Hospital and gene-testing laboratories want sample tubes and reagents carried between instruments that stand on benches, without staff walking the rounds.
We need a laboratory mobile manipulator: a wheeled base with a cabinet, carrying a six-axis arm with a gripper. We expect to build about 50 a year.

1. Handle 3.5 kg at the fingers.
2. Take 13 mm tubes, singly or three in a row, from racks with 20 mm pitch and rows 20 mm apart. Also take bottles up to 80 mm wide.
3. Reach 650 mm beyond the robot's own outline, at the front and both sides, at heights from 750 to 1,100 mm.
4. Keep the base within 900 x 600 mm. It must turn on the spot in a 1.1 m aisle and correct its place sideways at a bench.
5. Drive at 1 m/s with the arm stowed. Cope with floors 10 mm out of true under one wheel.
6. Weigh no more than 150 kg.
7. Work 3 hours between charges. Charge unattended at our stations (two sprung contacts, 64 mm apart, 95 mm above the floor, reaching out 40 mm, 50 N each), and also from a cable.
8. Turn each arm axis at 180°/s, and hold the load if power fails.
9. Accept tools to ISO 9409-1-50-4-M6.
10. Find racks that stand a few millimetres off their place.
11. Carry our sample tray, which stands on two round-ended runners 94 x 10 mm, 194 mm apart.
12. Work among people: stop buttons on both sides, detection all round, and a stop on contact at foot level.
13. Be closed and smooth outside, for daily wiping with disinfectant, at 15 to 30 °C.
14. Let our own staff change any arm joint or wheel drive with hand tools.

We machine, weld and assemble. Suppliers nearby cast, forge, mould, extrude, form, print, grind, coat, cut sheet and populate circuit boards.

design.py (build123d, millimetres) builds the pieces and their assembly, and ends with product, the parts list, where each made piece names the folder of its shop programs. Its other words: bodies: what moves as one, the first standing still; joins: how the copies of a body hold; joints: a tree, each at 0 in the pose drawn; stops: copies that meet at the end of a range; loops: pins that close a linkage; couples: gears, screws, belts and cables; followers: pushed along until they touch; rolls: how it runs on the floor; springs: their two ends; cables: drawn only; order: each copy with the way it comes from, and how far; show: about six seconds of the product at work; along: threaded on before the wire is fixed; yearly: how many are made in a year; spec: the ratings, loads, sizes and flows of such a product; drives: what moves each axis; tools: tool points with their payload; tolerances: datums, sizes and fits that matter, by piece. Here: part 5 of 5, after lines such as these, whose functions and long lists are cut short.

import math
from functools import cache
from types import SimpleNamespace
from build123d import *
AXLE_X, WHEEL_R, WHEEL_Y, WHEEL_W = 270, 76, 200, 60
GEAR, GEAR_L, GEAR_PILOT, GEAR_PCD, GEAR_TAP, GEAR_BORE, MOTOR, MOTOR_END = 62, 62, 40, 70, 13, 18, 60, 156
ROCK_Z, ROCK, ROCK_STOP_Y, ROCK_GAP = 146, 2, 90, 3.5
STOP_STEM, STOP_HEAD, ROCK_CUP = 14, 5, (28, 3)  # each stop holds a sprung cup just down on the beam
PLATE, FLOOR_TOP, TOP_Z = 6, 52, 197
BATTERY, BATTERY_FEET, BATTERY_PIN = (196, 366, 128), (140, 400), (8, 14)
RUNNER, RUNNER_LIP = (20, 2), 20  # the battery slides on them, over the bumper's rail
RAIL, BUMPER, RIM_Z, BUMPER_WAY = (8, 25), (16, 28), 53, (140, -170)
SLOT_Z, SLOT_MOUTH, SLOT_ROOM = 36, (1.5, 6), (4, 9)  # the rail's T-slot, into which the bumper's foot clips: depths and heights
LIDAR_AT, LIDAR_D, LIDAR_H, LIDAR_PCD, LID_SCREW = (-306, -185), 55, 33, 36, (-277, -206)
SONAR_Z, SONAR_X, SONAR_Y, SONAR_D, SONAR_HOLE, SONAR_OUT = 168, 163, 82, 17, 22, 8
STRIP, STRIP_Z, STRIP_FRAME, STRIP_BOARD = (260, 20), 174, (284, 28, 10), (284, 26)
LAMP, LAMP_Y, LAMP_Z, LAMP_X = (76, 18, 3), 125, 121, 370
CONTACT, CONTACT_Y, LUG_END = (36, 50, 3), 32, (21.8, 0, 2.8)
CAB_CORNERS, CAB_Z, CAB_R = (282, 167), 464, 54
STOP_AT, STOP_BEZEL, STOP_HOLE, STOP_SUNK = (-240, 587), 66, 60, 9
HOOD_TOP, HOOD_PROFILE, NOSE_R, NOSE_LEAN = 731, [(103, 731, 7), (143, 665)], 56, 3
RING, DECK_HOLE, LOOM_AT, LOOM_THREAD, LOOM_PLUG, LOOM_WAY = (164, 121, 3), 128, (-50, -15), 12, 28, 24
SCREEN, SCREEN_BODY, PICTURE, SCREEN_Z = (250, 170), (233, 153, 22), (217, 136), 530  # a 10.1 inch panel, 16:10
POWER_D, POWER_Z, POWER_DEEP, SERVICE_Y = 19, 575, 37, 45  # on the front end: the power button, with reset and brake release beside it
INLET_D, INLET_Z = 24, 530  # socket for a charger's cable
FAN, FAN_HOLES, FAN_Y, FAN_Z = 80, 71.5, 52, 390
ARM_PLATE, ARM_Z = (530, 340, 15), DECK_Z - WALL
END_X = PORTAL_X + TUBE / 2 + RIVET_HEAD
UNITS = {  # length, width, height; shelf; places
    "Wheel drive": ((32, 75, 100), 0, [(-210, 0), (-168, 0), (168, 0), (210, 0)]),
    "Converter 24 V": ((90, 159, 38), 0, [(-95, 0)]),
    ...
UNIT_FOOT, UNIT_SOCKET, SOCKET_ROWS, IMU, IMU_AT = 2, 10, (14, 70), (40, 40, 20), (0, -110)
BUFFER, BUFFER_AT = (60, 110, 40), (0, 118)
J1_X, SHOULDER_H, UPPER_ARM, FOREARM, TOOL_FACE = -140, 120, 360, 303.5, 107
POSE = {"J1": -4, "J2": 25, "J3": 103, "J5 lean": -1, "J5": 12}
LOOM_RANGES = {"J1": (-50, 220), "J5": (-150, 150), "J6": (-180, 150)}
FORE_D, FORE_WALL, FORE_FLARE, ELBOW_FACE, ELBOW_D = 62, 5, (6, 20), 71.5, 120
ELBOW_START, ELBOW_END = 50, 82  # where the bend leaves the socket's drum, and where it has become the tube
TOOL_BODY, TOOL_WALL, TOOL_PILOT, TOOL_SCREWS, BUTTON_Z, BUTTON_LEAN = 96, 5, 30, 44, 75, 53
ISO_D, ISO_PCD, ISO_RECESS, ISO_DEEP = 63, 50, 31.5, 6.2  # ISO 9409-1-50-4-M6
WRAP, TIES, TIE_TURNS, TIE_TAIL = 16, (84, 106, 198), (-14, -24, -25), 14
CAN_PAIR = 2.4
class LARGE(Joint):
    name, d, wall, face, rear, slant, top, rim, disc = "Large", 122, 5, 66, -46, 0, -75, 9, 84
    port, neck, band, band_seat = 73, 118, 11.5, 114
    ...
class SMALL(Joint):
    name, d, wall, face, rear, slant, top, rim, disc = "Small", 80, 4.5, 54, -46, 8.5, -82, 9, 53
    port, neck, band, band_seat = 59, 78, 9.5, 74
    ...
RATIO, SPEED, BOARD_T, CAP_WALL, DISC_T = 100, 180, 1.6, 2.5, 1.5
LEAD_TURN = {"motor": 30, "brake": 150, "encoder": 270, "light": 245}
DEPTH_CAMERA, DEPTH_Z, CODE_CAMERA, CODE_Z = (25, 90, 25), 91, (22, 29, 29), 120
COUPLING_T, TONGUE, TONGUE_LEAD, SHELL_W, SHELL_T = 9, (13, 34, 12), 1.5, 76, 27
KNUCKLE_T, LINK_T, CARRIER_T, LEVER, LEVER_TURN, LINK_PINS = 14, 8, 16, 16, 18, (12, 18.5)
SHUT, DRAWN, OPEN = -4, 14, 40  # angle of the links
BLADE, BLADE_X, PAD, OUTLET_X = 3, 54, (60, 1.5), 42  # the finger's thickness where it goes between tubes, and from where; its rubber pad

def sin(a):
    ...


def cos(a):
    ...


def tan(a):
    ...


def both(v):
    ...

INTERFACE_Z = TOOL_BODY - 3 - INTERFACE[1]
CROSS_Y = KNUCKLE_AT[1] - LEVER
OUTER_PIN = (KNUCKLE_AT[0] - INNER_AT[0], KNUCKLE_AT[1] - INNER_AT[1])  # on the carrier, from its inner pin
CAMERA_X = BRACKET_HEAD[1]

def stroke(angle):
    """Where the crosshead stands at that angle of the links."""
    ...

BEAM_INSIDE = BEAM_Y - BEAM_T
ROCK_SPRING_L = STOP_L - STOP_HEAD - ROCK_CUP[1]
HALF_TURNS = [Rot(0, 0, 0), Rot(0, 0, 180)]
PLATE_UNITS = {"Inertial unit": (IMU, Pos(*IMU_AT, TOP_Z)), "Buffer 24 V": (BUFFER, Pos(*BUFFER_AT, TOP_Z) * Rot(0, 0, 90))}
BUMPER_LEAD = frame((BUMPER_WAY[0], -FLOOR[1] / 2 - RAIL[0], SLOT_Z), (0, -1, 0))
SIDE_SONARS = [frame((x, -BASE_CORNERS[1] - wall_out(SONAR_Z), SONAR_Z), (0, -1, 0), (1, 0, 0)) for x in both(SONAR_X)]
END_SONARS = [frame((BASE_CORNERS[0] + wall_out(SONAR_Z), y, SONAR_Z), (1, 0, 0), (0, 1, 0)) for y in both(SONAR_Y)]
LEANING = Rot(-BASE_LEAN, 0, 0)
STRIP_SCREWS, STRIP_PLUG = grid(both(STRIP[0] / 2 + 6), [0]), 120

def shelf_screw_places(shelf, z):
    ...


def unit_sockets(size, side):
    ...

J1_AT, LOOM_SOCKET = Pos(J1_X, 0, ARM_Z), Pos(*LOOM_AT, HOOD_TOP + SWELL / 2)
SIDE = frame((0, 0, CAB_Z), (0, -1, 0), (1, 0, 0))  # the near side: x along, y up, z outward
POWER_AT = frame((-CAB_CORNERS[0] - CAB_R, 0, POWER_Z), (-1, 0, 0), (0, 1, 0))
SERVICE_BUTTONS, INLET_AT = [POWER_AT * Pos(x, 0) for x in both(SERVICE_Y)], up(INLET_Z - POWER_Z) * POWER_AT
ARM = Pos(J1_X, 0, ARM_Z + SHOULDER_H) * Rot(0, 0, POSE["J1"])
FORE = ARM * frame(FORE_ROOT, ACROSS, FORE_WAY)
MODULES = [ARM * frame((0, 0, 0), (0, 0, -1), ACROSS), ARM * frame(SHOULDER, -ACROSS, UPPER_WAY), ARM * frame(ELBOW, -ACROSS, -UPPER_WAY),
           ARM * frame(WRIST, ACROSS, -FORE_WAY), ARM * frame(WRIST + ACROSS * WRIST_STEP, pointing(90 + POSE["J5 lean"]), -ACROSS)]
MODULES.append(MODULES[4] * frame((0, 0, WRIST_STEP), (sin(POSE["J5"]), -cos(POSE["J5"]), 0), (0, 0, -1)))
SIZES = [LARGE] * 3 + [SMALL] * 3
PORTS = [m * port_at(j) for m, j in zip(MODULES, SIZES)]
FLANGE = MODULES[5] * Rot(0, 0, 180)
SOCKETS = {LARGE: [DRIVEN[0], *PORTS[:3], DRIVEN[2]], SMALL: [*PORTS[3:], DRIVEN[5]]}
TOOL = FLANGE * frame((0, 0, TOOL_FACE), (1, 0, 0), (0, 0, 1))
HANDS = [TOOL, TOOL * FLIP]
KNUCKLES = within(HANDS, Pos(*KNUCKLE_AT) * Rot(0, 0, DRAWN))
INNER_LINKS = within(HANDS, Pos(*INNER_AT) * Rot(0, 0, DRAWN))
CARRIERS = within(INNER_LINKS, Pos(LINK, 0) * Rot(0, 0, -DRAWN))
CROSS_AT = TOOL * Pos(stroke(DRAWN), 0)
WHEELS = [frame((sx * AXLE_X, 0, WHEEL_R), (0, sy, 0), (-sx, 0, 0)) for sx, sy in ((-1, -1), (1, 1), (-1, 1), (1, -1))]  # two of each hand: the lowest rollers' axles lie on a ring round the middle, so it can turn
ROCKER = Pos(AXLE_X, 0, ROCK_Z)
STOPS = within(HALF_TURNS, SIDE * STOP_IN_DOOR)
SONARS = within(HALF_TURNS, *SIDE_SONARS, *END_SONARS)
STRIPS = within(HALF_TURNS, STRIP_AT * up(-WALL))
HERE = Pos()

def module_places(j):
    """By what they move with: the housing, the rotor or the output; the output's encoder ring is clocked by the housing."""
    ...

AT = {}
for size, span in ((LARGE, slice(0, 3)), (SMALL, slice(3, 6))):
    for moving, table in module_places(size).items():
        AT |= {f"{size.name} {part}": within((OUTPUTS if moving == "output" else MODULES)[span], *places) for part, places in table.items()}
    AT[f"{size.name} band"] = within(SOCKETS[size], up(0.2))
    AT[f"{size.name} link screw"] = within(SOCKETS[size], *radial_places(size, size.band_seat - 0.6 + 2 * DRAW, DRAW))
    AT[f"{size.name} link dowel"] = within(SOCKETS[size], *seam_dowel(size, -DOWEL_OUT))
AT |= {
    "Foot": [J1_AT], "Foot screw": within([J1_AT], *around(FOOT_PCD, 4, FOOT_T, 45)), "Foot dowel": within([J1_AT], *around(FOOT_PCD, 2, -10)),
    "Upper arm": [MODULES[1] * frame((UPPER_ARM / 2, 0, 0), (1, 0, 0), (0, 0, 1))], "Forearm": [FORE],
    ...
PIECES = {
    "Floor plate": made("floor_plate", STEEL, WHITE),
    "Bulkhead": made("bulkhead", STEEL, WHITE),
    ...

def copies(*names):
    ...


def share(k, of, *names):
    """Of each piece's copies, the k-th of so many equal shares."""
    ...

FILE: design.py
def module(k, *parts):
    return share(k % 3, 3, *[f"{SIZES[k].name} {part}" for part in parts])


def moving_with(k, what):
    return module(k, *[part for kind, parts in module_places(SIZES[k]).items() if kind.startswith(what) for part in parts])


def seam(j, k, parts=("link screw", "link dowel", "band")):
    return share(k, len(SOCKETS[j]), *[f"{j.name} {part}" for part in parts])


def place(copy):
    name, number = copy.rsplit("-", 1)
    return AT[name][int(number) - 1]


def spot(at, *point):
    return [round(v, 4) for v in (at * Pos(*point or (0, 0, 0))).position]


def way(at, *vector):
    return [round(v, 6) + 0 for v in ((at * Pos(*vector or (0, 0, 1))).position - at.position).normalized()]


def wheel_copies(k):
    # Each roller also spins freely on its own axle, inside the bought wheel
    return [copies("Right-hand wheel", "Left-hand wheel")[k], *share(k, 4, "Roller")]


def axle_copies(*names):
    """Of the rear axle's two wheels."""
    return share(1, 4, *names) + share(3, 4, *names)


AXES = ["J1", "J2", "J3", "J4", "J5", "J6"]
LINKS = ["base", "shoulder", "upper arm", "forearm", "wrist 1", "wrist 2", "tool"]
HOUSED_IN = ["shoulder", "upper arm", "upper arm", "forearm", "wrist 1", "wrist 2"]
WHEEL_NAMES, HAND_NAMES = ["front left wheel", "rear right wheel", "front right wheel", "rear left wheel"], ["left", "right"]
BUTTONS = dict(zip(("left stop", "right stop", "power", "reset", "brake release"), copies("Stop button head", "Power button head", "Service button head")))
CUPS = dict(zip(("left cup", "right cup"), copies("Rocker cup")))
BODIES = {
    "base": copies("Floor plate"),
    "rocker": ["Axle beam-2", *share(1, 2, "Beam screw"), *copies("Rocker block", "Rocker bush"), *axle_copies("Wheel motor", "Hub housing", "Hub pilot", "Hub bearing outer", "Hub screw")],
    **{name: wheel_copies(k) + share(k, 4, "Wheel gear output", "Wheel shaft", "Hub bearing inner", "Key", "Wheel washer", "Wheel screw") for k, name in enumerate(WHEEL_NAMES)},
    "shoulder": moving_with(0, "housing") + moving_with(1, "output") + seam(LARGE, 1),
    "upper arm": copies("Upper arm") + moving_with(1, "housing") + moving_with(2, "housing") + seam(LARGE, 2) + seam(LARGE, 3),
    "forearm": copies("Forearm", "Cable tie") + moving_with(2, "output") + moving_with(3, "housing") + seam(LARGE, 4) + seam(SMALL, 0),
    "wrist 1": moving_with(4, "housing") + moving_with(3, "output") + seam(SMALL, 1),
    "wrist 2": moving_with(5, "housing") + moving_with(4, "output") + seam(SMALL, 2) + copies("Light ring"),
    "tool": copies("Tool housing", "Tool flange", "Flange screw", "Wrist button", "Tool socket", "Tool interface", "Camera bracket", "Bracket sleeve", "Depth camera", "Code camera", "Ring light", "Camera screw", "Coupling",
                   "Coupling screw", "Tool dowel", "Bracket dowel", "Bracket screw", "Gripper shell", "Shell screw", "Fitted screw", "Side plate", "Cleat", "Cleat screw", "Gripper outlet", "Gripper plug", "Gripper servo", "Knuckle pin")
    + moving_with(5, "output") + seam(SMALL, 3),
    **{f"{axis} rotor": moving_with(k, "rotor") for k, axis in enumerate(AXES)},
    "crosshead": copies("Crosshead", "Crosshead pin", "Gripper servo rod"),
    **{name: [copy] for name, copy in (BUTTONS | CUPS).items()},
}
for k, hand in enumerate(HAND_NAMES):
    BODIES |= {f"{hand} knuckle": share(k, 2, "Knuckle", "Outer link", "Link pin"), f"{hand} inner link": share(k, 2, "Inner link", "Nose pin", "Carrier pin"),
               f"{hand} finger": [f"{hand.title()} carrier-1", *share(k, 2, "Finger", "Finger pad", "Finger screw", "Finger dowel", "Outer pin")]}


def joined(kind, pieces, hosts):
    """Each piece to its host; the hosts take equal shares."""
    return [[piece, hosts[k * len(hosts) // len(pieces)], kind] for k, piece in enumerate(pieces)]


BASE_COVERS = copies("Rear base cover", "Front base cover")
JOINS = [join for kind, piece, host in [
    ("weld", "Bulkhead", "Floor plate"), ("weld", "Portal post", "Foot bar"), ("weld", "Portal post", "Head bar"), ("press", "Rocker bush", "Rocker block"),
    ("press", "Hub bearing inner", "Wheel shaft"), ("glue", "Sonar", "Sonar bezel"),
    ("glue", "Strip frame", "Side cover"), ("glue", "Strip lens", "Strip frame"), ("glue", "Lamp", "Lamp pod"), ("glue", "Front deck", "Front cap"), ("glue", "Touch panel", "Rear cap"),
    ("glue", "Stop bezel", "Door"), ("tie", "Cable tie", "Forearm"), ("snap", "Cable bush", "Floor plate"),
    ("press", "Foot dowel", "Arm plate"), ("press", "Tool dowel", "Coupling"), ("press", "Bracket dowel", "Coupling"), ("glue", "Tool interface", "Tool flange"),
    ("glue", "Side plate", "Gripper shell"), ("glue", "Finger pad", "Finger"), ("glue", "Contact pillar", "Contact post"), ("glue", "Charge block", "Front base cover"), ("weld", "Battery runner", "Floor plate"),
    ("crimp", "Rivet nut", "Portal post"), ("press", "Lower shelf nut", "Lower shelf"), ("press", "Upper shelf nut", "Upper shelf"),
    ("press", "Crosshead pin", "Crosshead"), ("press", "Link pin", "Knuckle"), ("press", "Link pin", "Outer link"), ("press", "Nose pin", "Inner link"), ("press", "Carrier pin", "Inner link"),
    *[(kind, f"{j.name} {piece}", f"{j.name} {host}") for j in (LARGE, SMALL) for kind, piece, host in [
        ("glue", "stator", "casing"), ("glue", "rotor", "rotor shaft"), ("press", "bearing inner", "rotor shaft"), ("press", "cable tube", "output flange"), ("press", "output dowel", "output flange"),
        ("press", "tube bush", "cable tube"), ("press", "seal", "housing"), ("glue", "encoder reader", "encoder cup"), ("press", "steady outer", "encoder cup"), ("glue", "cap disc", "cap")]],
] for join in joined(kind, copies(piece), copies(host))]
JOINS += joined("press", copies("Rear plate nut"), ["End plate-1"]) + joined("press", copies("Front plate nut"), ["End plate-2"])
JOINS += joined("press", copies("Large link dowel", "Small link dowel"), copies("Foot", "Large housing", "Forearm", "Small housing", "Tool housing"))
LEFT, RIGHT = copies("Left corner bracket"), copies("Right corner bracket")
INSERT_HOSTS = [RIGHT[0], "Middle bracket-1", LEFT[0], *[side[k] for k in (1, 2, 3) for side in (RIGHT, LEFT)],
                LEFT[1], RIGHT[0], LEFT[2], RIGHT[3], "Door block-1", "Sill-1", LEFT[3], RIGHT[2], LEFT[0], RIGHT[1], "Door block-2", "Sill-2"]
JOINS += joined("press", copies("Cap insert", "Door insert"), INSERT_HOSTS)  # knurled, and pressed in hot
JOINS += [[piece, half, "glue"] for piece in copies("Neck splice", "Neck strip") for half in copies("Neck")]
JOINS += (joined("glue", copies("Sonar bezel"), ["Side cover-1", BASE_COVERS[0], "Side cover-2", BASE_COVERS[1]]) + joined("glue", copies("Lamp pod"), BASE_COVERS)
          + joined("glue", copies("Arch lap"), BASE_COVERS) + joined("glue", copies("Pedestal ring"), copies("Rear deck", "Front deck")) + joined("glue", copies("Light ring"), module(5, "cap"))
          + [join for pin in ("Outer pin", "Finger dowel") for join in joined("press", copies(pin), copies("Left carrier", "Right carrier"))])


# ================================================================ motion
def hinge(name, on, moves, at, span=None, axis=(0, 0, 1)):
    return {"name": name, "type": "hinge", "on": on, "moves": moves, "at": spot(at), "axis": way(at, *axis), **({"range": list(span)} if span else {})}


WRIST_BEND = 90 + POSE["J5 lean"] - POSE["J2"] - POSE["J3"]
# The limits that the arm controller's safety function holds. J1 stops with the shoulder 15 clear of the loom's plug, and J5 and J6 each before the loom's loop below the wrist draws tight.
# Within them a work zone shares that loop out among the wrist's axes, and keeps the arm off itself and the cabinet
RANGES = [LOOM_RANGES["J1"], (-85 - POSE["J2"], 265 - POSE["J2"]), (-175 - POSE["J3"], 175 - POSE["J3"]), (-175 - WRIST_BEND, 175 - WRIST_BEND), LOOM_RANGES["J5"], LOOM_RANGES["J6"]]
SENSES = [-1, 1, 1, -1, 1, 1]  # of each axis, against its module's z
GRIP = [round(stroke(angle) - stroke(DRAWN), 2) for angle in (SHUT, OPEN)]
JOINTS = [hinge("rock", "base", "rocker", ROCKER, both(ROCK), (1, 0, 0))]
JOINTS += [hinge(name, ("base", "rocker")[k % 2], name, Pos(*spot(WHEELS[k], 0, 0, WHEEL_Y)), axis=(0, 1, 0)) for k, name in enumerate(WHEEL_NAMES)]
for k, axis in enumerate(AXES):
    JOINTS += [hinge(axis, LINKS[k], LINKS[k + 1], MODULES[k], RANGES[k], (0, 0, SENSES[k])), hinge(f"{axis} rotor", HOUSED_IN[k], f"{axis} rotor", MODULES[k], None, (0, 0, SENSES[k]))]
JOINTS.append({"name": "grip", "type": "slide", "on": "tool", "moves": "crosshead", "at": spot(CROSS_AT), "axis": way(TOOL, 1, 0, 0), "range": GRIP})
JOINTS += [{"name": name, "type": "slide", "on": "base", "moves": name, "at": spot(place(head)), "axis": way(place(head), 0, 0, -1), "range": [0, travel]}
           for (name, head), travel in zip(BUTTONS.items(), (5, 5, 2.5, 2.5, 2.5))]
CUP_TRAVEL = round((ROCK_STOP_Y + ROCK_CUP[0] / 2 - 2) * sin(ROCK), 1) + 0.1
JOINTS += [{"name": name, "type": "slide", "on": "base", "moves": name, "at": spot(place(cup), 0, 0, -ROCK_SPRING_L), "axis": [0, 0, 1], "range": [0, CUP_TRAVEL]} for name, cup in CUPS.items()]
LOOPS = []
for k, hand in enumerate(HAND_NAMES):
    JOINTS += [hinge(f"{hand} knuckle", "tool", f"{hand} knuckle", KNUCKLES[k]), hinge(f"{hand} inner link", "tool", f"{hand} inner link", INNER_LINKS[k]),
               hinge(f"{hand} finger", f"{hand} inner link", f"{hand} finger", CARRIERS[k])]
    LOOPS += [{"between": [f"{hand} knuckle", f"{hand} finger"], "at": spot(CARRIERS[k], *OUTER_PIN), "axis": way(TOOL)},
              {"between": [f"{hand} knuckle", "crosshead"], "type": "slot", "at": spot(HANDS[k], stroke(DRAWN), CROSS_Y), "axis": way(TOOL), "along": way(KNUCKLES[k], -sin(LEVER_TURN), -cos(LEVER_TURN), 0)}]
COUPLES = [{"follows": f"{axis} rotor", "drive": axis, "ratio": RATIO if HOUSED_IN[k] == LINKS[k + 1] else -RATIO, "between": module(k, "reducer input", "reducer output"), "unit": True} for k, axis in enumerate(AXES)]
DRIVES = [{"joint": axis, "by": module(k, "stator", "rotor"), "rated": SIZES[k].rated, "peak": SIZES[k].peak, "speed": SPEED, "brake": True} for k, axis in enumerate(AXES)]
DRIVES += [{"joint": name, "by": share(k, 4, "Wheel motor", "Wheel gear output"), "rated": 11, "peak": 33, "speed": 900, "brake": True} for k, name in enumerate(WHEEL_NAMES)]
DRIVES.append({"joint": "grip", "by": copies("Gripper servo", "Gripper servo rod"), "rated": 800, "peak": 1000, "speed": 18, "brake": True})


# ================================================================ order of assembly
def first(*names):
    return [{"put": list(names)}]


def put(names, at=HERE, travel=80, along=(0, 0, 1)):
    """From that side of a frame; with a negative travel, from the other."""
    return [{"put": names, "from": way(at, *(math.copysign(1, travel) * v for v in along)), "travel": abs(travel)}]


def fit(names, travel=60):
    """Each along its own axis; those that come the same way share a step."""
    steps = {}
    for name in names:
        steps.setdefault(tuple(way(place(name))), []).append(name)
    return [step for same in steps.values() for step in put(same, place(same[0]), travel)]


def wound(names, how="opened"):
    return [{"put": names, "in_place": how}]


def aside(name, steps, at=HERE, travel=80, along=(0, 0, 1)):
    return [{"group": name, "steps": steps}] + put([f"@{name}"], at, travel, along)


def module_steps(k):
    """Each joint comes apart by its screws, the same way back."""
    m, axis = MODULES[k], AXES[k]
    front, rear = (lambda *parts: put(module(k, *parts), m, 150)), (lambda *parts: put(module(k, *parts), m, -150))
    gear = first(*module(k, "reducer case", "reducer output", "reducer input")) + rear("rotor shaft") + rear("shaft screw") + rear("rotor")
    cartridge = (first(*module(k, "casing")) + front("stator") + aside(f"{axis} gear", gear, m, 130) + rear("bearing outer", "bearing inner") + rear("wave washer") + rear("brake", "brake disc")
                 + rear("brake screw"))
    flange = first(*module(k, "output flange")) + rear("cable tube") + fit(module(k, "tube bush"), 20) + rear("output dowel")
    cup = first(*module(k, "encoder cup")) + front("steady outer", "steady inner") + front("encoder reader")
    rings = [step for ring in ("output ring", "motor ring") for step in rear(ring) + fit(module(k, f"{ring} screw"), 20)]
    return (first(*module(k, "housing")) + dowel_step(SIZES[k], (k + 1, k - 3)[k > 2]) + aside(f"{axis} cartridge", cartridge, m, 130) + front("reducer screw") + front("seal")
            + aside(f"{axis} flange", flange, m, 150) + front("output screw") + rings + aside(f"{axis} cup", cup, m, -60) + rear("cup screw") + rear("standoff") + rear("drive board") + rear("board screw"))


def dowel_step(j, k):
    return fit(seam(j, k, ["link dowel"]), -20)


def link_steps(j, k):
    # The band is a closed ring: it is stretched over the open end beforehand, and slid back over the screws
    return fit(seam(j, k, ["link screw"]), 20) + wound(seam(j, k, ["band"]))


def drive_steps(k):
    w, name, (inner, outer), keys = WHEELS[k], WHEEL_NAMES[k], [share(n, 8, "Hub bearing inner", "Hub bearing outer") for n in (2 * k, 2 * k + 1)], share(k, 4, "Key")
    shaft = first(*share(k, 4, "Wheel shaft")) + put(inner, w, -70) + put(outer, w, 70) + fit(keys, 15)
    hub = first(*share(k, 4, "Hub housing")) + aside(f"{name} shaft", shaft, w, -100) + put(share(k, 4, "Hub pilot"), w, -70)
    return put(share(k, 4, "Wheel motor", "Wheel gear output"), w, -20) + aside(f"{name} hub", hub, w, 50) + fit(share(k, 4, "Hub screw"))

def wheel_steps(k):
    return put(wheel_copies(k), WHEELS[k], 90) + fit(share(k, 4, "Wheel washer")) + fit(share(k, 4, "Wheel screw"))


def sonar_steps(n):
    return put(share(n, 4, "Sonar bezel"), SONARS[2 * n] * LEANING, 30) + fit(share(n, 4, "Sonar"), 30)


def side_cover_steps(k):
    return (first(f"Side cover-{k + 1}") + sonar_steps(2 * k) + fit(share(k, 2, "Strip frame"), -30) + fit(share(k, 2, "Strip lens"), 20) + fit(share(k, 2, "Strip board"), -30)
            + fit(share(k, 2, "Strip screw"), 20))


def end_cover_steps(k):
    return first(BASE_COVERS[k]) + fit(share(k, 2, "Arch lap"), -30) + sonar_steps(2 * k + 1) + fit(share(k, 2, "Lamp pod"), 30) + fit(share(k, 2, "Lamp"), 20) + put(copies("Charge block"), travel=-40, along=X) * k


def door_steps(k):
    door = (first(f"Door-{k + 1}") + fit(share(k, 2, "Stop bezel")) + put(share(k, 2, "Stop button", "Stop button head"), STOPS[k], 40)
            + fit(share(k, 2, "Stop button nut"), -30) + fit(share(k, 2, "Stop button contacts"), -30))
    return aside(f"door {k + 1}", door, HALF_TURNS[k] * SIDE, 80) + fit(share(k, 2, "Door screw"), 20)


X, Y = (1, 0, 0), (0, 1, 0)
FRONT_AXLE = first("Axle beam-1") + put(copies("Axle post")) + fit(share(0, 2, "Beam screw"), 30) + drive_steps(0) + drive_steps(2)
REAR_AXLE = (first("Axle beam-2") + put(copies("Rocker block")) + fit(share(1, 2, "Beam screw"), 30) + fit(copies("Rocker bush"), 30) + put(copies("Hanger"))
             + fit(copies("Rocker pin"), 150) + wound(copies("Circlip")) + drive_steps(1) + drive_steps(3))
RUNNING_GEAR = (first("Top plate-1") + put(copies("Lidar")) + fit(copies("Lidar screw"), 30) + put(copies("Rocker spring"), travel=-30) + put(copies("Rocker cup"), travel=-30)
                + put(copies("Rocker stop"), travel=-70) + fit(copies("Stop screw"), 30) + aside("front axle", FRONT_AXLE, travel=-30) + aside("rear axle", REAR_AXLE, travel=-80) + fit(copies("Top screw"), 30))
CHARGE_POST = (first("Contact post-1") + fit(copies("Contact pillar"), 30) + [step for k in range(2) for step in fit(share(k, 2, "Contact lug", "Lug sleeve"), 20)]
               + fit(copies("Lug washer"), 20) + fit(copies("Lug screw"), 20))
ORDER = (first("Floor plate-1") + put(copies("Battery runner")) + put(copies("Bulkhead")) + fit(copies("Cable bush"), 20) + aside("charge post", CHARGE_POST) + fit(copies("Post washer")) + fit(copies("Post screw"))
         + aside("running gear", RUNNING_GEAR, travel=200) + fit(copies("Bulkhead screw"), 30) + put(copies(*PLATE_UNITS)) + fit(copies("Unit screw")[-2 * len(PLATE_UNITS):], 30)
         + [step for k in range(4) for step in wheel_steps(k)])
for k, turn in enumerate(HALF_TURNS):
    portal = first(f"Foot bar-{k + 1}") + put(share(k, 2, "Portal post")) + put(share(k, 2, "Head bar")) + fit(share(k, 2, "Rivet nut"), 20)
    rail = first(f"Bumper rail-{k + 1}") + put(share(k, 2, "Arch lip"), travel=30) + fit(share(k, 2, "Lip screw"), 20)
    ORDER += aside(f"rail {k + 1}", rail, travel=-40) + fit(share(k, 2, "Rail screw"), 30) + wound(share(k, 2, "Bumper"), "wound") + aside(f"portal {k + 1}", portal) + fit(share(1 - k, 2, "Portal screw"), 30)
ORDER += put(copies("Battery"), travel=-480, along=Y) + fit(copies("Battery screw"), 30)
for k, turn in enumerate(HALF_TURNS):
    ORDER += aside(f"end {k + 1}", end_cover_steps(k), turn, 140, X)
for k, turn in enumerate(HALF_TURNS):
    ORDER += aside(f"side {k + 1}", side_cover_steps(k), turn, -110, Y)
ORDER += fit(copies("Cover screw"), 30) + fit(copies("Charge contact"), 20) + fit(copies("Contact screw"), 20) + put(copies("Lidar lid"), travel=40) + fit(copies("Lid screw"), 20)
ORDER += aside("neck", first("Neck-1") + fit(copies("Neck splice"), 20) + put(["Neck-2"], travel=-60, along=X) + put(copies("Neck strip"), travel=-30), travel=520) + put(copies("Neck spacer")) + fit(copies("Neck screw"), 40)
ORDER += aside("rear plate", first("End plate-1") + fit(copies("Rear plate nut"), 10), along=X) + fit(share(0, 2, "End plate screw"), 20)
for k, shelf in enumerate(("Lower shelf", "Upper shelf")):
    units = copies(*[name for name in UNITS if UNITS[name][1] == k])
    screws = copies("Unit screw")[k * len(shelf_screw_places(0, 0)):][:2 * len(units)]
    ORDER += aside(shelf.lower(), first(f"{shelf}-1") + fit(copies(f"{shelf} nut"), 10) + put(units) + fit(screws, 20), travel=-560, along=X) + fit(share(k, 4, "Shelf screw"), 20)
ORDER += aside("front plate", first("End plate-2") + fit(copies("Front plate nut"), 10), travel=-80, along=X) + fit(share(1, 2, "End plate screw", "Shelf screw"), 20)
ORDER += fit(copies("Fan")) + fit(copies("Fan guard")) + fit(copies("Fan screw")) + put(copies("Arm plate")) + fit(copies("Arm plate screw"))
for k, turn in enumerate(HALF_TURNS):
    ORDER += put(share(k, 2, "Left corner bracket", "Right corner bracket"), turn, along=X) + put(share(k, 2, "Sill"), turn, -80, Y) + put(share(k, 2, "Door block"), turn, -80, Y)
ORDER += put(copies("Middle bracket"), along=X) + fit(copies("Mounting screw"), 20) + fit(copies("Cap insert", "Door insert"), 15)
ORDER += fit(copies("Foot dowel")) + aside("foot", first("Foot-1") + dowel_step(LARGE, 0)) + fit(copies("Foot screw"))
ORDER += aside("J1", module_steps(0), MODULES[0], -30) + link_steps(LARGE, 0) + aside("J2", module_steps(1), MODULES[1], -30) + link_steps(LARGE, 1)
ORDER += put(copies("Upper arm"), PORTS[1], -30) + link_steps(LARGE, 2) + aside("J3", module_steps(2), PORTS[2], 30) + link_steps(LARGE, 3)
ORDER += aside("forearm", first("Forearm-1") + dowel_step(LARGE, 4), MODULES[2], 30) + link_steps(LARGE, 4)
for k in range(3, 6):
    ORDER += aside(AXES[k], module_steps(k), PORTS[k], 30) + link_steps(SMALL, k - 3)
for k in range(6):
    ORDER += put(module(k, "cap"), MODULES[k], -60) + fit(module(k, "cap screw")) + fit(module(k, "cap disc"), 20)
TOOL_END = first("Tool housing-1") + dowel_step(SMALL, 3) + fit(copies("Tool flange"), 20) + fit(copies("Flange screw")) + fit(copies("Tool interface"), -50) + fit(copies("Wrist button", "Tool socket"), 20)
ORDER += fit(copies("Light ring"), 20) + aside("tool end", TOOL_END, FLANGE, 30) + link_steps(SMALL, 3)
COUPLING = first("Coupling-1") + fit(copies("Tool dowel", "Bracket dowel"), -30) + put(copies("Camera bracket"), FLANGE, -30) + fit(copies("Bracket screw"), 20) + fit(copies("Bracket sleeve"), -20)
GRIP_DRIVE = first(*copies("Gripper servo", "Gripper servo rod")) + put(copies("Crosshead"), TOOL, 30, X) + fit(copies("Crosshead pin"), 30) + [step for k in range(2) for step in aside(
    f"{HAND_NAMES[k]} lever", first(f"Knuckle-{k + 1}") + put(share(k, 2, "Outer link"), KNUCKLES[k], 30, X) + fit(share(k, 2, "Link pin"), 20), KNUCKLES[k], 30, (sin(LEVER_TURN), cos(LEVER_TURN), 0))]
# The gripper's pins are pressed in on the bench.
GRIPPER = (first("Gripper shell-1") + aside("grip drive", GRIP_DRIVE, TOOL, 40) + fit(copies("Knuckle pin"), 40) + put(["Gripper shell-2"], TOOL, 30) + fit(copies("Shell screw"), 70)
           + fit(copies("Side plate", "Gripper outlet", "Gripper plug"), 20))
for k, hand in enumerate(HAND_NAMES):
    finger = (first(f"{hand.title()} carrier-1") + fit(share(k, 2, "Finger dowel"), 20) + put(share(k, 2, "Finger"), CARRIERS[k], -20, Y) + fit(share(k, 2, "Finger screw"), 25)
              + put(share(k, 2, "Finger pad"), CARRIERS[k], -20, Y))
    GRIPPER += (put(share(k, 2, "Inner link"), INNER_LINKS[k], 40, X) + fit(share(k, 2, "Nose pin"), 60) + aside(f"{hand} finger", finger, CARRIERS[k], 60, X)
                + fit(share(k, 2, "Carrier pin", "Outer pin"), 40))
ORDER += aside("coupling", COUPLING, FLANGE, 40) + fit(copies("Coupling screw")) + aside("gripper", GRIPPER, TOOL, 40, X) + fit(copies("Fitted screw"), 50)
ORDER += fit(copies("Cleat"), 20) + fit(copies("Cleat screw"), 20)
ORDER += put(copies("Depth camera"), TOOL, 40, X) + put(copies("Code camera", "Ring light"), TOOL, 40, X) + fit(copies("Camera screw"), 20) + wound(copies("Cable tie"), "tied")
REAR_DECK = first("Rear deck-1") + fit(copies("Loom socket"), 30) + fit(copies("Loom socket nut"), 30) + put(["Pedestal ring-1"])
ORDER += aside("rear deck", REAR_DECK, travel=450, along=X) + put(copies("Tray seat")) + fit(copies("Seat screw"), 20) + fit(copies("Loom plug"), 20)
FRONT_COVER = (first("Front cap-1") + put(copies("Power button", "Power button head"), POWER_AT, 50) + [step for k in range(2) for step in put(share(k, 2, "Service button", "Service button head"), POWER_AT, 50)]
               + fit(copies("Power button nut", "Service button nut"), -50) + fit(copies("Charge socket"), 40) + fit(copies("Charge socket nut"), 40))
ORDER += aside("front cover", FRONT_COVER + put(copies("Front deck"), along=X) + put(["Pedestal ring-2"]), travel=-200, along=X)
ORDER += aside("rear cover", first("Rear cap-1") + fit(copies("Touch panel")), along=X) + fit(copies("Cabinet screw"), 20) + door_steps(0) + door_steps(1)


# ================================================================ cables
def on(body, at, *points):
    return [(body, Vector(*spot(at, *p))) for p in points]


def fixed(*points):
    return on("base", HERE, *points)


def routed(d, finish, corners):
    """Straight runs between corners (body, point), each bent to three and a half diameters."""
    ways = [(b[1] - a[1]).normalized() for a, b in zip(corners, corners[1:])]
    through = [(*corners[0], ways[0])]
    for (body, p), before, after in zip(corners[1:], ways, ways[1:]):
        back = 3.5 * d * tan(before.get_angle(after) / 2)
        through += [(body, p - before * back, before), (body, p + after * back, after)] if back > 0.1 else [(body, p, after)]
    return cable(d, finish, through + [(*corners[-1], ways[-1])])


def draped(d, finish, points):
    """A smooth curve through points (body, point)."""
    padded = [points[0], *points, points[-1]]
    unit = lambda v: v.normalized() if v.length else v
    return cable(d, finish, [(*p, (unit(p[1] - a[1]) + unit(b[1] - p[1])).normalized()) for a, p, b in zip(padded, points, padded[2:])])


def cable(d, finish, through):
    return {"d": d, "finish": finish, "through": [[body, [round(v, 2) for v in p], [round(v, 4) for v in heading]] for body, p, heading in through]}


def plug(unit, side, slot, lane):
    """From a unit's socket straight out to a lane beside the shelves."""
    copy = unit if unit[-1].isdigit() else f"{unit}-1"
    x, y, z = spot(place(copy) * unit_sockets(UNITS[copy.rsplit("-", 1)[0]][0], side)[slot], 0, 2 * side, 0)
    return fixed((x, y, z), (x, side * lane, z))


def down(unit, side, slot, lane, x, y):
    """On from the lane, under the lower shelf, to above a cable way of the top plate."""
    lead = plug(unit, side, slot, lane)
    return lead + fixed((lead[1][1].X, side * lane, LOOM_Z), (x, y, LOOM_Z))


def lead_z(j, n, core):
    return j.board_z - (j.plug_off[n] if core else j.can_off)


def on_plug(k, n, core):
    """core: -1 and 1 are the power cores, 0 is the CAN pair."""
    j = SIZES[k]
    x, y = (j.plugs if core else j.can_plugs)[n]
    runs = (0, both(j.plug_l[n])[n]) if core and j.plug_l[n] else (0,)
    return on(HOUSED_IN[k], MODULES[k], *[(x + run, core * 2.5 - y, lead_z(j, n, core)) for run in runs])


def by_tube(k, core):
    """From a joint's board out through its hollow shaft."""
    j = SIZES[k]
    return on_plug(k, 0, core) + on(HOUSED_IN[k], MODULES[k], *[(0, core * j.lane, z) for z in (lead_z(j, 0, core), j.seat)])


def by_port(k, core, to_tube):
    """From a joint's board along its wall and through the window of its port: into the next joint's hollow shaft, or on along a link."""
    j, y = SIZES[k], core * SIZES[k].lane
    r, z, turn = (j.casing_rear + j.bore) / 4, j.ledge_rear - 9, -24 * (j.boss_turn == 0)
    beside = on(HOUSED_IN[k], MODULES[k] * Rot(0, 0, turn), (r, y, lead_z(j, 1, core)), (r, y, z))
    return on_plug(k, 1, core) + beside + on(HOUSED_IN[k], MODULES[k], *([(j.d / 2 + 10, y, 0), (j.port + 15, y, 0)] if to_tube else [(j.port + 5, y, z)]))


def bus(j, start, a, end, b):
    """Three loose cores from a run in one frame to a run in another; they twist by less than a quarter turn between."""
    same = math.copysign(1, Vector(*way(a, *Y)).dot(Vector(*way(b, *Y))))
    return [routed(j.core if core else CAN_PAIR, POWER if core else SIGNAL, start(core) + end(round(same * core))[::-1]) for core in (-1, 0, 1)]


# Rails: 48 V from the battery, switched on by the power button, through its 60 A fuse and 10 mm2 to the fuse block. From there 50 A and 6 mm2 to the twin contactor, which precharges,
#   and has a fuse and a lead of its own for the arm controller (25 A, 4 mm2) and each wheel drive (15 A, 1.5 mm2). 5 A to each converter: 12 V 12 A (computer, switch, panel; sonars,
#   lights and cameras from the computer's 1 A outputs), and 24 V 6 A (fans; through the buffer the safety controller, lidars, gripper, the contactor's coils, and the logic of arm
#   controller and wheel drives). The buffer bridges 60 s after the battery goes off, by the button or flat, and then switches itself off, still charged.
#   The contacts on the front end charge the battery at 20 A while it works, and the socket above them from a cable; both are dead until their charger answers.
# Arm: one bus of two loose ETFE cores (48 V; 2.5 mm2 to J4, 1.25 mm2 beyond) and a CAN pair, from the arm controller board to board through the hollow shafts to the tool interface,
#   which serves the tool socket and the wrist buttons. It carries 15 A, and 30 A for a second, which the controller shares out; a large joint takes 15 A at its rated torque and full speed,
#   a small one 3.5 A. Its plugs are XT30, which pass the large tubes; the lead through a small tube is threaded by its two crimped contacts, which then latch into a JST VH housing (10 A, for 7.5), plugged in from the side.
#   Each joint's board drives its motor (1.5 and 0.5 mm2) and its brake and reads its two encoder rings, by three short sleeved leads through casing, brake and cup; the last lights the ring.
# Wheels: each drive has one cable to its motor, brake and encoder; 24 V, CAN and safe torque off run from drive to drive.
# Stop circuit: stop buttons, bumpers and lidars go to the safety controller. A lidar's outer field caps the fingers at 250 mm/s and the arm's contact at 65 N; its inner field ramps arm and wheels to a monitored standstill, with the power on. A stop button or bumper
#   ramps them down, then opens the contactor and cuts the gripper, and the brakes fall in; the controllers stay awake. The reset button clears it, and lets the base creep off a pressed bumper.
#   The base drives only while the arm controller reports the arm within the bumper's outline; otherwise the safety controller keeps it at standstill, on its brakes.
# Brake release: one contact of its button starts the buffer, also with the robot off or its battery flat; the other goes to the safety controller. While it is held, with the contactor open,
#   the buffer lifts the wheels' brakes, and feeds the bus with 24 V, on which boards and tool interface run, so that a wrist button lets the arm's brakes slip, a joint at a time,
#   against their shorted motors. The safety controller opens the gripper by its release input, without the computer.
# Tool loom: the gripper's 24 V 2.5 A comes from the safety controller through the 3 A breaker. Of the 17 poles in the deck it has three for plus and three for minus (0.75 mm2 each way),
#   two for RS485 and one for the release; each camera has four.
# Computer: sonars, light strips, marker lamps, inertial unit and touch panel by their own leads; lidars through the switch; gripper and cameras by the wrapped loom, which plugs into the deck.
POWER, SIGNAL, LOOM_Z = "#b5481e rubber", "black rubber", 280
CABLES = [routed(d, finish, plug(a, side, m, lane) + plug(b, side, n, lane)[::-1]) for d, finish, side, lane, a, m, b, n in [
    (4, POWER, 1, 112, "Fuse block", 0, "Converter 12 V", 7), (4, POWER, 1, 122, "Fuse block", 1, "Converter 24 V", 7), (4, POWER, 1, 134, "Converter 12 V", 0, "Computer", 0),
    (4, POWER, 1, 140, "Converter 12 V", 3, "Wireless switch", 0), (7, POWER, -1, 114, "Contactor", 2, "Wheel drive-3", 0), (7, POWER, -1, 115, "Contactor", 5, "Wheel drive-4", 0),
    (7, POWER, -1, 114, "Contactor", 0, "Wheel drive-2", 1), (7, POWER, -1, 122, "Contactor", 1, "Wheel drive-1", 1), (9.5, POWER, -1, 130, "Contactor", 3, "Arm controller", 10),
    (4, POWER, 1, 60, "Wheel drive-4", 2, "Wheel drive-3", 3), (4, POWER, 1, 100, "Wheel drive-3", 2, "Wheel drive-2", 3), (4, POWER, 1, 60, "Wheel drive-2", 2, "Wheel drive-1", 3),
    (4, POWER, 1, 128, "Wheel drive-1", 2, "Arm controller", 0), (5, SIGNAL, 1, 114, "Computer", 11, "Wireless switch", 2), (5, SIGNAL, 1, 122, "Arm controller", 10, "Wireless switch", 3),
    (4, SIGNAL, -1, 112, "Safety controller", 1, "Arm controller", 8), (4, SIGNAL, -1, 128, "Safety controller", 5, "Wheel drive-4", 3), (4, SIGNAL, -1, 60, "Wheel drive-4", 2, "Wheel drive-3", 3),
    (4, SIGNAL, -1, 98, "Wheel drive-3", 2, "Wheel drive-2", 3), (4, SIGNAL, -1, 60, "Wheel drive-2", 2, "Wheel drive-1", 3), (4, SIGNAL, -1, 138, "Wheel drive-1", 2, "Computer", 0),
    (4, POWER, 1, 100, "Safety controller", 5, "Gripper breaker", 0)]]
BATTERY_TOP = FLOOR_TOP + RUNNER[1] + BATTERY[2] + 6
COIL = plug("Contactor", 1, 0, -12)
CABLES += [routed(12, POWER, down("Fuse block", 1, 3, 150, 15, 15) + fixed((15, 15, BATTERY_TOP))), routed(10, POWER, plug("Fuse block", -1, 2, 0)[:1] + plug("Contactor", 1, 1, 0)[:1]),
           routed(3, SIGNAL, COIL + fixed((COIL[1][1].X, -12, 460), (COIL[1][1].X - 5, -140, 460)) + plug("Safety controller", -1, 0, 140)[::-1]),
           routed(4, SIGNAL, plug("Computer", -1, 2, 120) + fixed((200, -120, SCREEN_Z), (200, -60, SCREEN_Z), (CAB_CORNERS[0] + CAB_R - SCREEN_BODY[2], -60, SCREEN_Z))),
           routed(3, SIGNAL, on("base", POWER_AT, (0, 0, -POWER_DEEP)) + fixed((-200, 0, POWER_Z), (-200, -142, POWER_Z), (-200, -142, LOOM_Z), (15, -15, LOOM_Z), (15, -15, BATTERY_TOP))),
           routed(3, SIGNAL, plug("Computer", -1, 6, 168) + fixed((0, -168, TOP_Z + SOCKET_ROWS[0]), (0, IMU_AT[1] - IMU[1] / 2 - 2, TOP_Z + SOCKET_ROWS[0])))]
for unit, slot, side, n in (("Converter 24 V", 4, 1, 2), ("Safety controller", 0, -1, 1), ("Wheel drive-4", 3, -1, 3)):
    x, y, z = spot(place("Buffer 24 V-1") * unit_sockets(BUFFER, side)[n], 0, 2 * side, 0)
    CABLES.append(routed(4, POWER, down(unit, 1, slot, 176, x - 25 * side, y) + fixed((x - 25 * side, y, z), (x, y, z))))
for at, side in zip(SERVICE_BUTTONS, (1, -1)):
    lead, (x, y, z) = plug("Safety controller", side, 6, 150), spot(at, 0, 0, -POWER_DEEP)
    CABLES.append(routed(3, SIGNAL, lead + fixed((lead[1][1].X, side * 150, z + 8), (-175, side * 150, z + 8), (-175, y, z), (x, y, z))))
RELEASE, BUFFER_START = spot(SERVICE_BUTTONS[1], 4.75, 0, -POWER_DEEP), spot(place("Buffer 24 V-1") * unit_sockets(BUFFER, 1)[4], 0, 2, 0)
CABLES.append(routed(3, SIGNAL, fixed(RELEASE, (-210, *RELEASE[1:]), (-210, BUFFER_START[1] + 6, RELEASE[2]), (-210, BUFFER_START[1] + 6, LOOM_Z - 20), (-100, BUFFER_START[1], LOOM_Z - 20),
                                      (-100, *BUFFER_START[1:]), BUFFER_START)))
CABLES.append(routed(8.5, POWER, on("base", INLET_AT, (0, 0, -24)) + fixed((-270, 0, INLET_Z), (-245, 0, 560), (-190, 0, 570), (-190, -152, 570), (-190, -152, LOOM_Z), (0, -22, LOOM_Z), (0, -22, BATTERY_TOP))))
for k, (drive, slot) in enumerate([(1, 0), (4, 0), (2, 0), (3, 1)]):
    motor = on(("base", "rocker")[k % 2], WHEELS[k], (MOTOR_END - 35, 0, BEAM_INSIDE - GEAR_L / 2))[0]
    x, y, z = motor[1]
    CABLES.append(routed(8, POWER, down(f"Wheel drive-{drive}", round(y / abs(y)), slot, 152, x, y) + [(motor[0], Vector(x, y, z + MOTOR / 2))]))
for k, (turn, s) in enumerate(zip(HALF_TURNS, both(1))):  # the -y side, then the +y side
    here = lambda *points: on("base", turn, *points)
    from_unit = lambda unit, slot, lane, x, y, *rest: down(unit, s, slot, lane, -s * x, -s * y) + here(*rest)
    stop, contact = plug("Safety controller", s, 2, 135), spot(AT["Contact lug"][k], *LUG_END)
    strip = spot(STRIPS[0], STRIP_PLUG, 0, -STRIP_FRAME[2] - BOARD_T)
    CABLES += [
        routed(4, SIGNAL, stop + fixed((stop[1][1].X, s * 135, 555)) + here((-190, -170, 555), (-190, -170, STOP_AT[1]), (STOP_AT[0] + 10, -170, STOP_AT[1]))),
        routed(5, POWER, fixed(contact, (*contact[:2], 140), (-200, contact[1], 140), (-150, 2 * contact[1], 140), (-150, 2 * contact[1], 240), (-15, contact[1] / 2, 240), (-15, contact[1] / 2, BATTERY_TOP))),
        *[routed(5, SIGNAL, from_unit(unit, slot, 162, -185, y - 125, (-185, y - 125, 172), (LIDAR_AT[0], LIDAR_AT[1] + y, 172), (LIDAR_AT[0], LIDAR_AT[1] + y, TOP_Z)))
          for unit, slot, y in (("Safety controller", 3, 3), ("Wireless switch", 4, -3))],
        routed(4, SIGNAL, from_unit("Safety controller", 4, 170, BUMPER_WAY[0], -130, (BUMPER_WAY[0], -130, 135), (*BUMPER_WAY, 135), (*BUMPER_WAY, BUMPER_LEAD.position.Z), spot(BUMPER_LEAD, 0, 0, 0.4 - SLOT_ROOM[0]))),
        routed(3, SIGNAL, from_unit("Computer", 3, 146, strip[0] + 10, -110, (strip[0] + 10, -110, strip[2]), strip))]
    for n, e in enumerate(both(1)):
        side, end = spot(SIDE_SONARS[1], 0, 0, -10), spot(END_SONARS[0], 0, 0, -10)
        fan, fan_y = plug("Converter 24 V", s, n, 126), s * FAN_Y + 2 * e
        CABLES += [
            routed(1.5, (SIGNAL, POWER)[n], fan + fixed((fan[1][1].X, s * 126, 560), (-200, fan_y, 560), (-END_X - 15, fan_y, 560), (-END_X - 15, fan_y, FAN_Z + FAN / 2))),
            routed(3, SIGNAL, from_unit("Computer", 4 + n, 150, e * SONAR_X, -120, (e * SONAR_X, -120, SONAR_Z), (e * SONAR_X, side[1], SONAR_Z))),
            routed(3, SIGNAL, from_unit("Computer", 7 + n, 154, e * 190, -112, (e * 190, -112, SONAR_Z), (e * 322, -112, SONAR_Z), (e * 322, -SONAR_Y, SONAR_Z), (e * end[0], -SONAR_Y, SONAR_Z))),
            routed(3, SIGNAL, from_unit("Computer", 9 + n, 158, e * 175, -138, (e * 175, -138, 160), (e * 330, -138, 160), (e * 330, -LAMP_Y, LAMP_Z), (e * LAMP_X, -LAMP_Y, LAMP_Z)))]
for k, j in enumerate(SIZES):
    for lead, d, r, z in (("motor", j.lead_d - 0.7, j.lead_r, j.stack_z - j.coil), ("brake", 1.8, j.lead_r, j.brake_z), ("encoder", 2, j.encoder_lead_r, j.reader_z)):
        CABLES.append(routed(d, SIGNAL, on(HOUSED_IN[k], MODULES[k] * Rot(0, 0, LEAD_TURN[lead]), (r, 0, z), (r, 0, j.board_z))))
INSIDE = SMALL.d / 2 - 11


def arm_feed(core):
    lead = plug("Arm controller", 1, 5 + core, 125)
    return lead + fixed((lead[1][1].X, 125, 600)) + on("base", MODULES[0], *[(0, -core * LARGE.lane, z) for z in (ARM_Z + SHOULDER_H - 600, SHOULDER_H)])


def in_forearm(core):
    return by_tube(2, core) + on("forearm", FORE, *[(0, core * LARGE.lane, z) for z in (ELBOW_START, 0)])


CABLES += [routed(LARGE.core if core else CAN_PAIR, POWER if core else SIGNAL, arm_feed(core) + by_tube(0, -core)[::-1]) for core in (-1, 0, 1)]
CABLES += (bus(LARGE, lambda c: by_port(0, c, True), MODULES[0], lambda c: by_tube(1, c), MODULES[1]) + bus(LARGE, lambda c: by_port(1, c, False), MODULES[1], lambda c: by_port(2, c, False), MODULES[2])
           + bus(LARGE, in_forearm, FORE, lambda c: by_port(3, c, False), MODULES[3]) + bus(SMALL, lambda c: by_tube(3, c), MODULES[3], lambda c: by_port(4, c, True), MODULES[4])
           + bus(SMALL, lambda c: by_tube(4, c), MODULES[4], lambda c: by_port(5, c, True), MODULES[5])
           + bus(SMALL, lambda c: by_tube(5, c), MODULES[5], lambda c: on("tool", FLANGE, (0, c * SMALL.lane, INTERFACE_Z)), FLANGE))
CABLES += [routed(d, SIGNAL, on("tool", FLANGE * Rot(0, 0, a), (r, 0, INTERFACE_Z), (r, 0, z), (INSIDE, 0, z)))
           for d, a, r, z in [(2, 120, 9, BUTTON_Z)] + [(1.2, a, 9 + dz, BUTTON_Z + dz) for a in both(BUTTON_LEAN) for dz in both(2.5)]]
CABLES += [routed(0.2, "orange plastic", on("wrist 2", MODULES[5] * Rot(0, 0, LEAD_TURN["light"]), *[(SMALL.disc / 2 + 0.2, y, z) for z in (SMALL.top - 1, SMALL.board_z - BOARD_T)]))
           for y in (-1.27, 0, 1.27)]  # the three tracks of the light ring's flat lead
OFF_FOREARM = (FORE_D + WRAP) / 2 + 1
TIED = [on("forearm", tie, (OFF_FOREARM, 0, 2)) for tie in AT["Cable tie"]]
WRAP_END, LOOM_START = (30, 36, 37), spot(LOOM_SOCKET, 0, 0, -20)
CABLES += [
    *[routed(d, finish, feed + fixed((feed[1][1].X, feed[1][1].Y, 610)) + on("base", Pos(0, y), (*LOOM_AT, 610), LOOM_START))
      for d, finish, y, feed in ((5, SIGNAL, -1.5, plug("Computer", -1, 1, 125)), (3, POWER, 2.5, plug("Gripper breaker", 1, 1, 70)))],
    routed(7.6, SIGNAL, on("base", LOOM_SOCKET, (0, 0, LOOM_PLUG), (0, 0, 40))),  # three leads of 3.5
    draped(WRAP, "white plastic", fixed((*LOOM_AT, HOOD_TOP + 38), (*LOOM_AT, HOOD_TOP + 46))
           + on("shoulder", ARM, (71, -36, 18), (18, -70, 31), (-44, -57, 30), (-72, 0, 33), (-55, 58, 54), (-5, 104, 72))
           + on("upper arm", MODULES[1], (88, 66, 12), (160, 52, 14), (212, 44, 36), (226, 22, 88), (250, -18, 142))
           + on("forearm", FORE, (-2, -66, -32), (28, -14, -47)) + TIED[0] + TIED[1] + on("forearm", FORE, (150, 24, -34)) + TIED[2] + on("forearm", FORE, (240, -8, -54), (262, -56, -54))
           + on("tool", TOOL, (-8, 143, -202), (45, 112, -194), (69, 86, -146), (62, 64, -70), (46, 52, -14), WRAP_END)),
    draped(3.5, SIGNAL, on("tool", TOOL, WRAP_END, (26, 31, 55), (21, 50, 72), (CAMERA_X + 12, DEPTH_CAMERA[1] / 2 - 1, DEPTH_Z - 4))),
    draped(3.5, SIGNAL, on("tool", TOOL, WRAP_END, (38, 30, 70), (36, 24, 104), (CAMERA_X + 11, CODE_CAMERA[1] / 2, CODE_Z + 10))),
    draped(3.5, SIGNAL, on("tool", TOOL, WRAP_END, (OUTLET_X - 4, 22, SHELL_T + 8), (OUTLET_X, 8, SHELL_T + 7)))]

product = {
    "name": "Laboratory mobile manipulator",
    "yearly": 50,  # estimate: a first, small lot
    "pieces": PIECES,
    "bodies": BODIES,
    "joins": JOINS,
    "joints": JOINTS,
    "stops": [{"joint": "rock", "at": at, "between": ["Axle beam-2", stop]} for at, stop in zip(both(ROCK), copies("Rocker stop"))] + [{"joint": "grip", "at": GRIP[0], "between": copies("Finger pad")}],
    "followers": [{"joint": name, "between": [cup, "Axle beam-2"], "toward": -1} for name, cup in CUPS.items()],
    "springs": [{"copy": spring, "from": ["base", spot(place(spring), 0, 0, ROCK_SPRING_L)], "to": [name, spot(place(spring))]} for spring, name in zip(copies("Rocker spring"), CUPS)],
    "loops": LOOPS,
    "couples": COUPLES,
    "drives": DRIVES,
    "tools": [{"on": "Gripper shell-1", "at": spot(TOOL, 260), "payload_kg": 3.5}],
    # The wheels also carry it sideways and turn it on the spot
    "rolls": {"along": X, "wheels": [[name, *wheel_copies(k)[1:]] for k, name in enumerate(WHEEL_NAMES)]},
    "cables": CABLES,
    "order": ORDER,
    "tolerances": {"together": [["Knuckle", "Outer link"]]},  # the holes of their two pressed pins are reamed through both
    "show": [
        {"move": {"roll": -400, "grip": GRIP[1]}, "seconds": 1},
        {"move": {"J2": 90, "J3": -35, "J4": -55, "J5": -10}, "seconds": 1.3},
        {"move": {"grip": GRIP[0] + 0.5}, "seconds": 0.6},
        {"move": {"J1": 85, "J2": 50, "J3": -20, "J4": -30, "J5": 25, "J6": 35}, "seconds": 1.3},
        {"move": {"J1": 165, "J2": 55, "J3": 15, "J4": -70, "J5": -20, "J6": 0}, "seconds": 1.3},
        {"move": {"grip": GRIP[1]}, "seconds": 0.6},
    ],
    "spec": {
        "grams": 132000,
        "volts": 48,
        "mates": [["Tool flange-1", f"PCD {ISO_PCD}"]],
    },
}
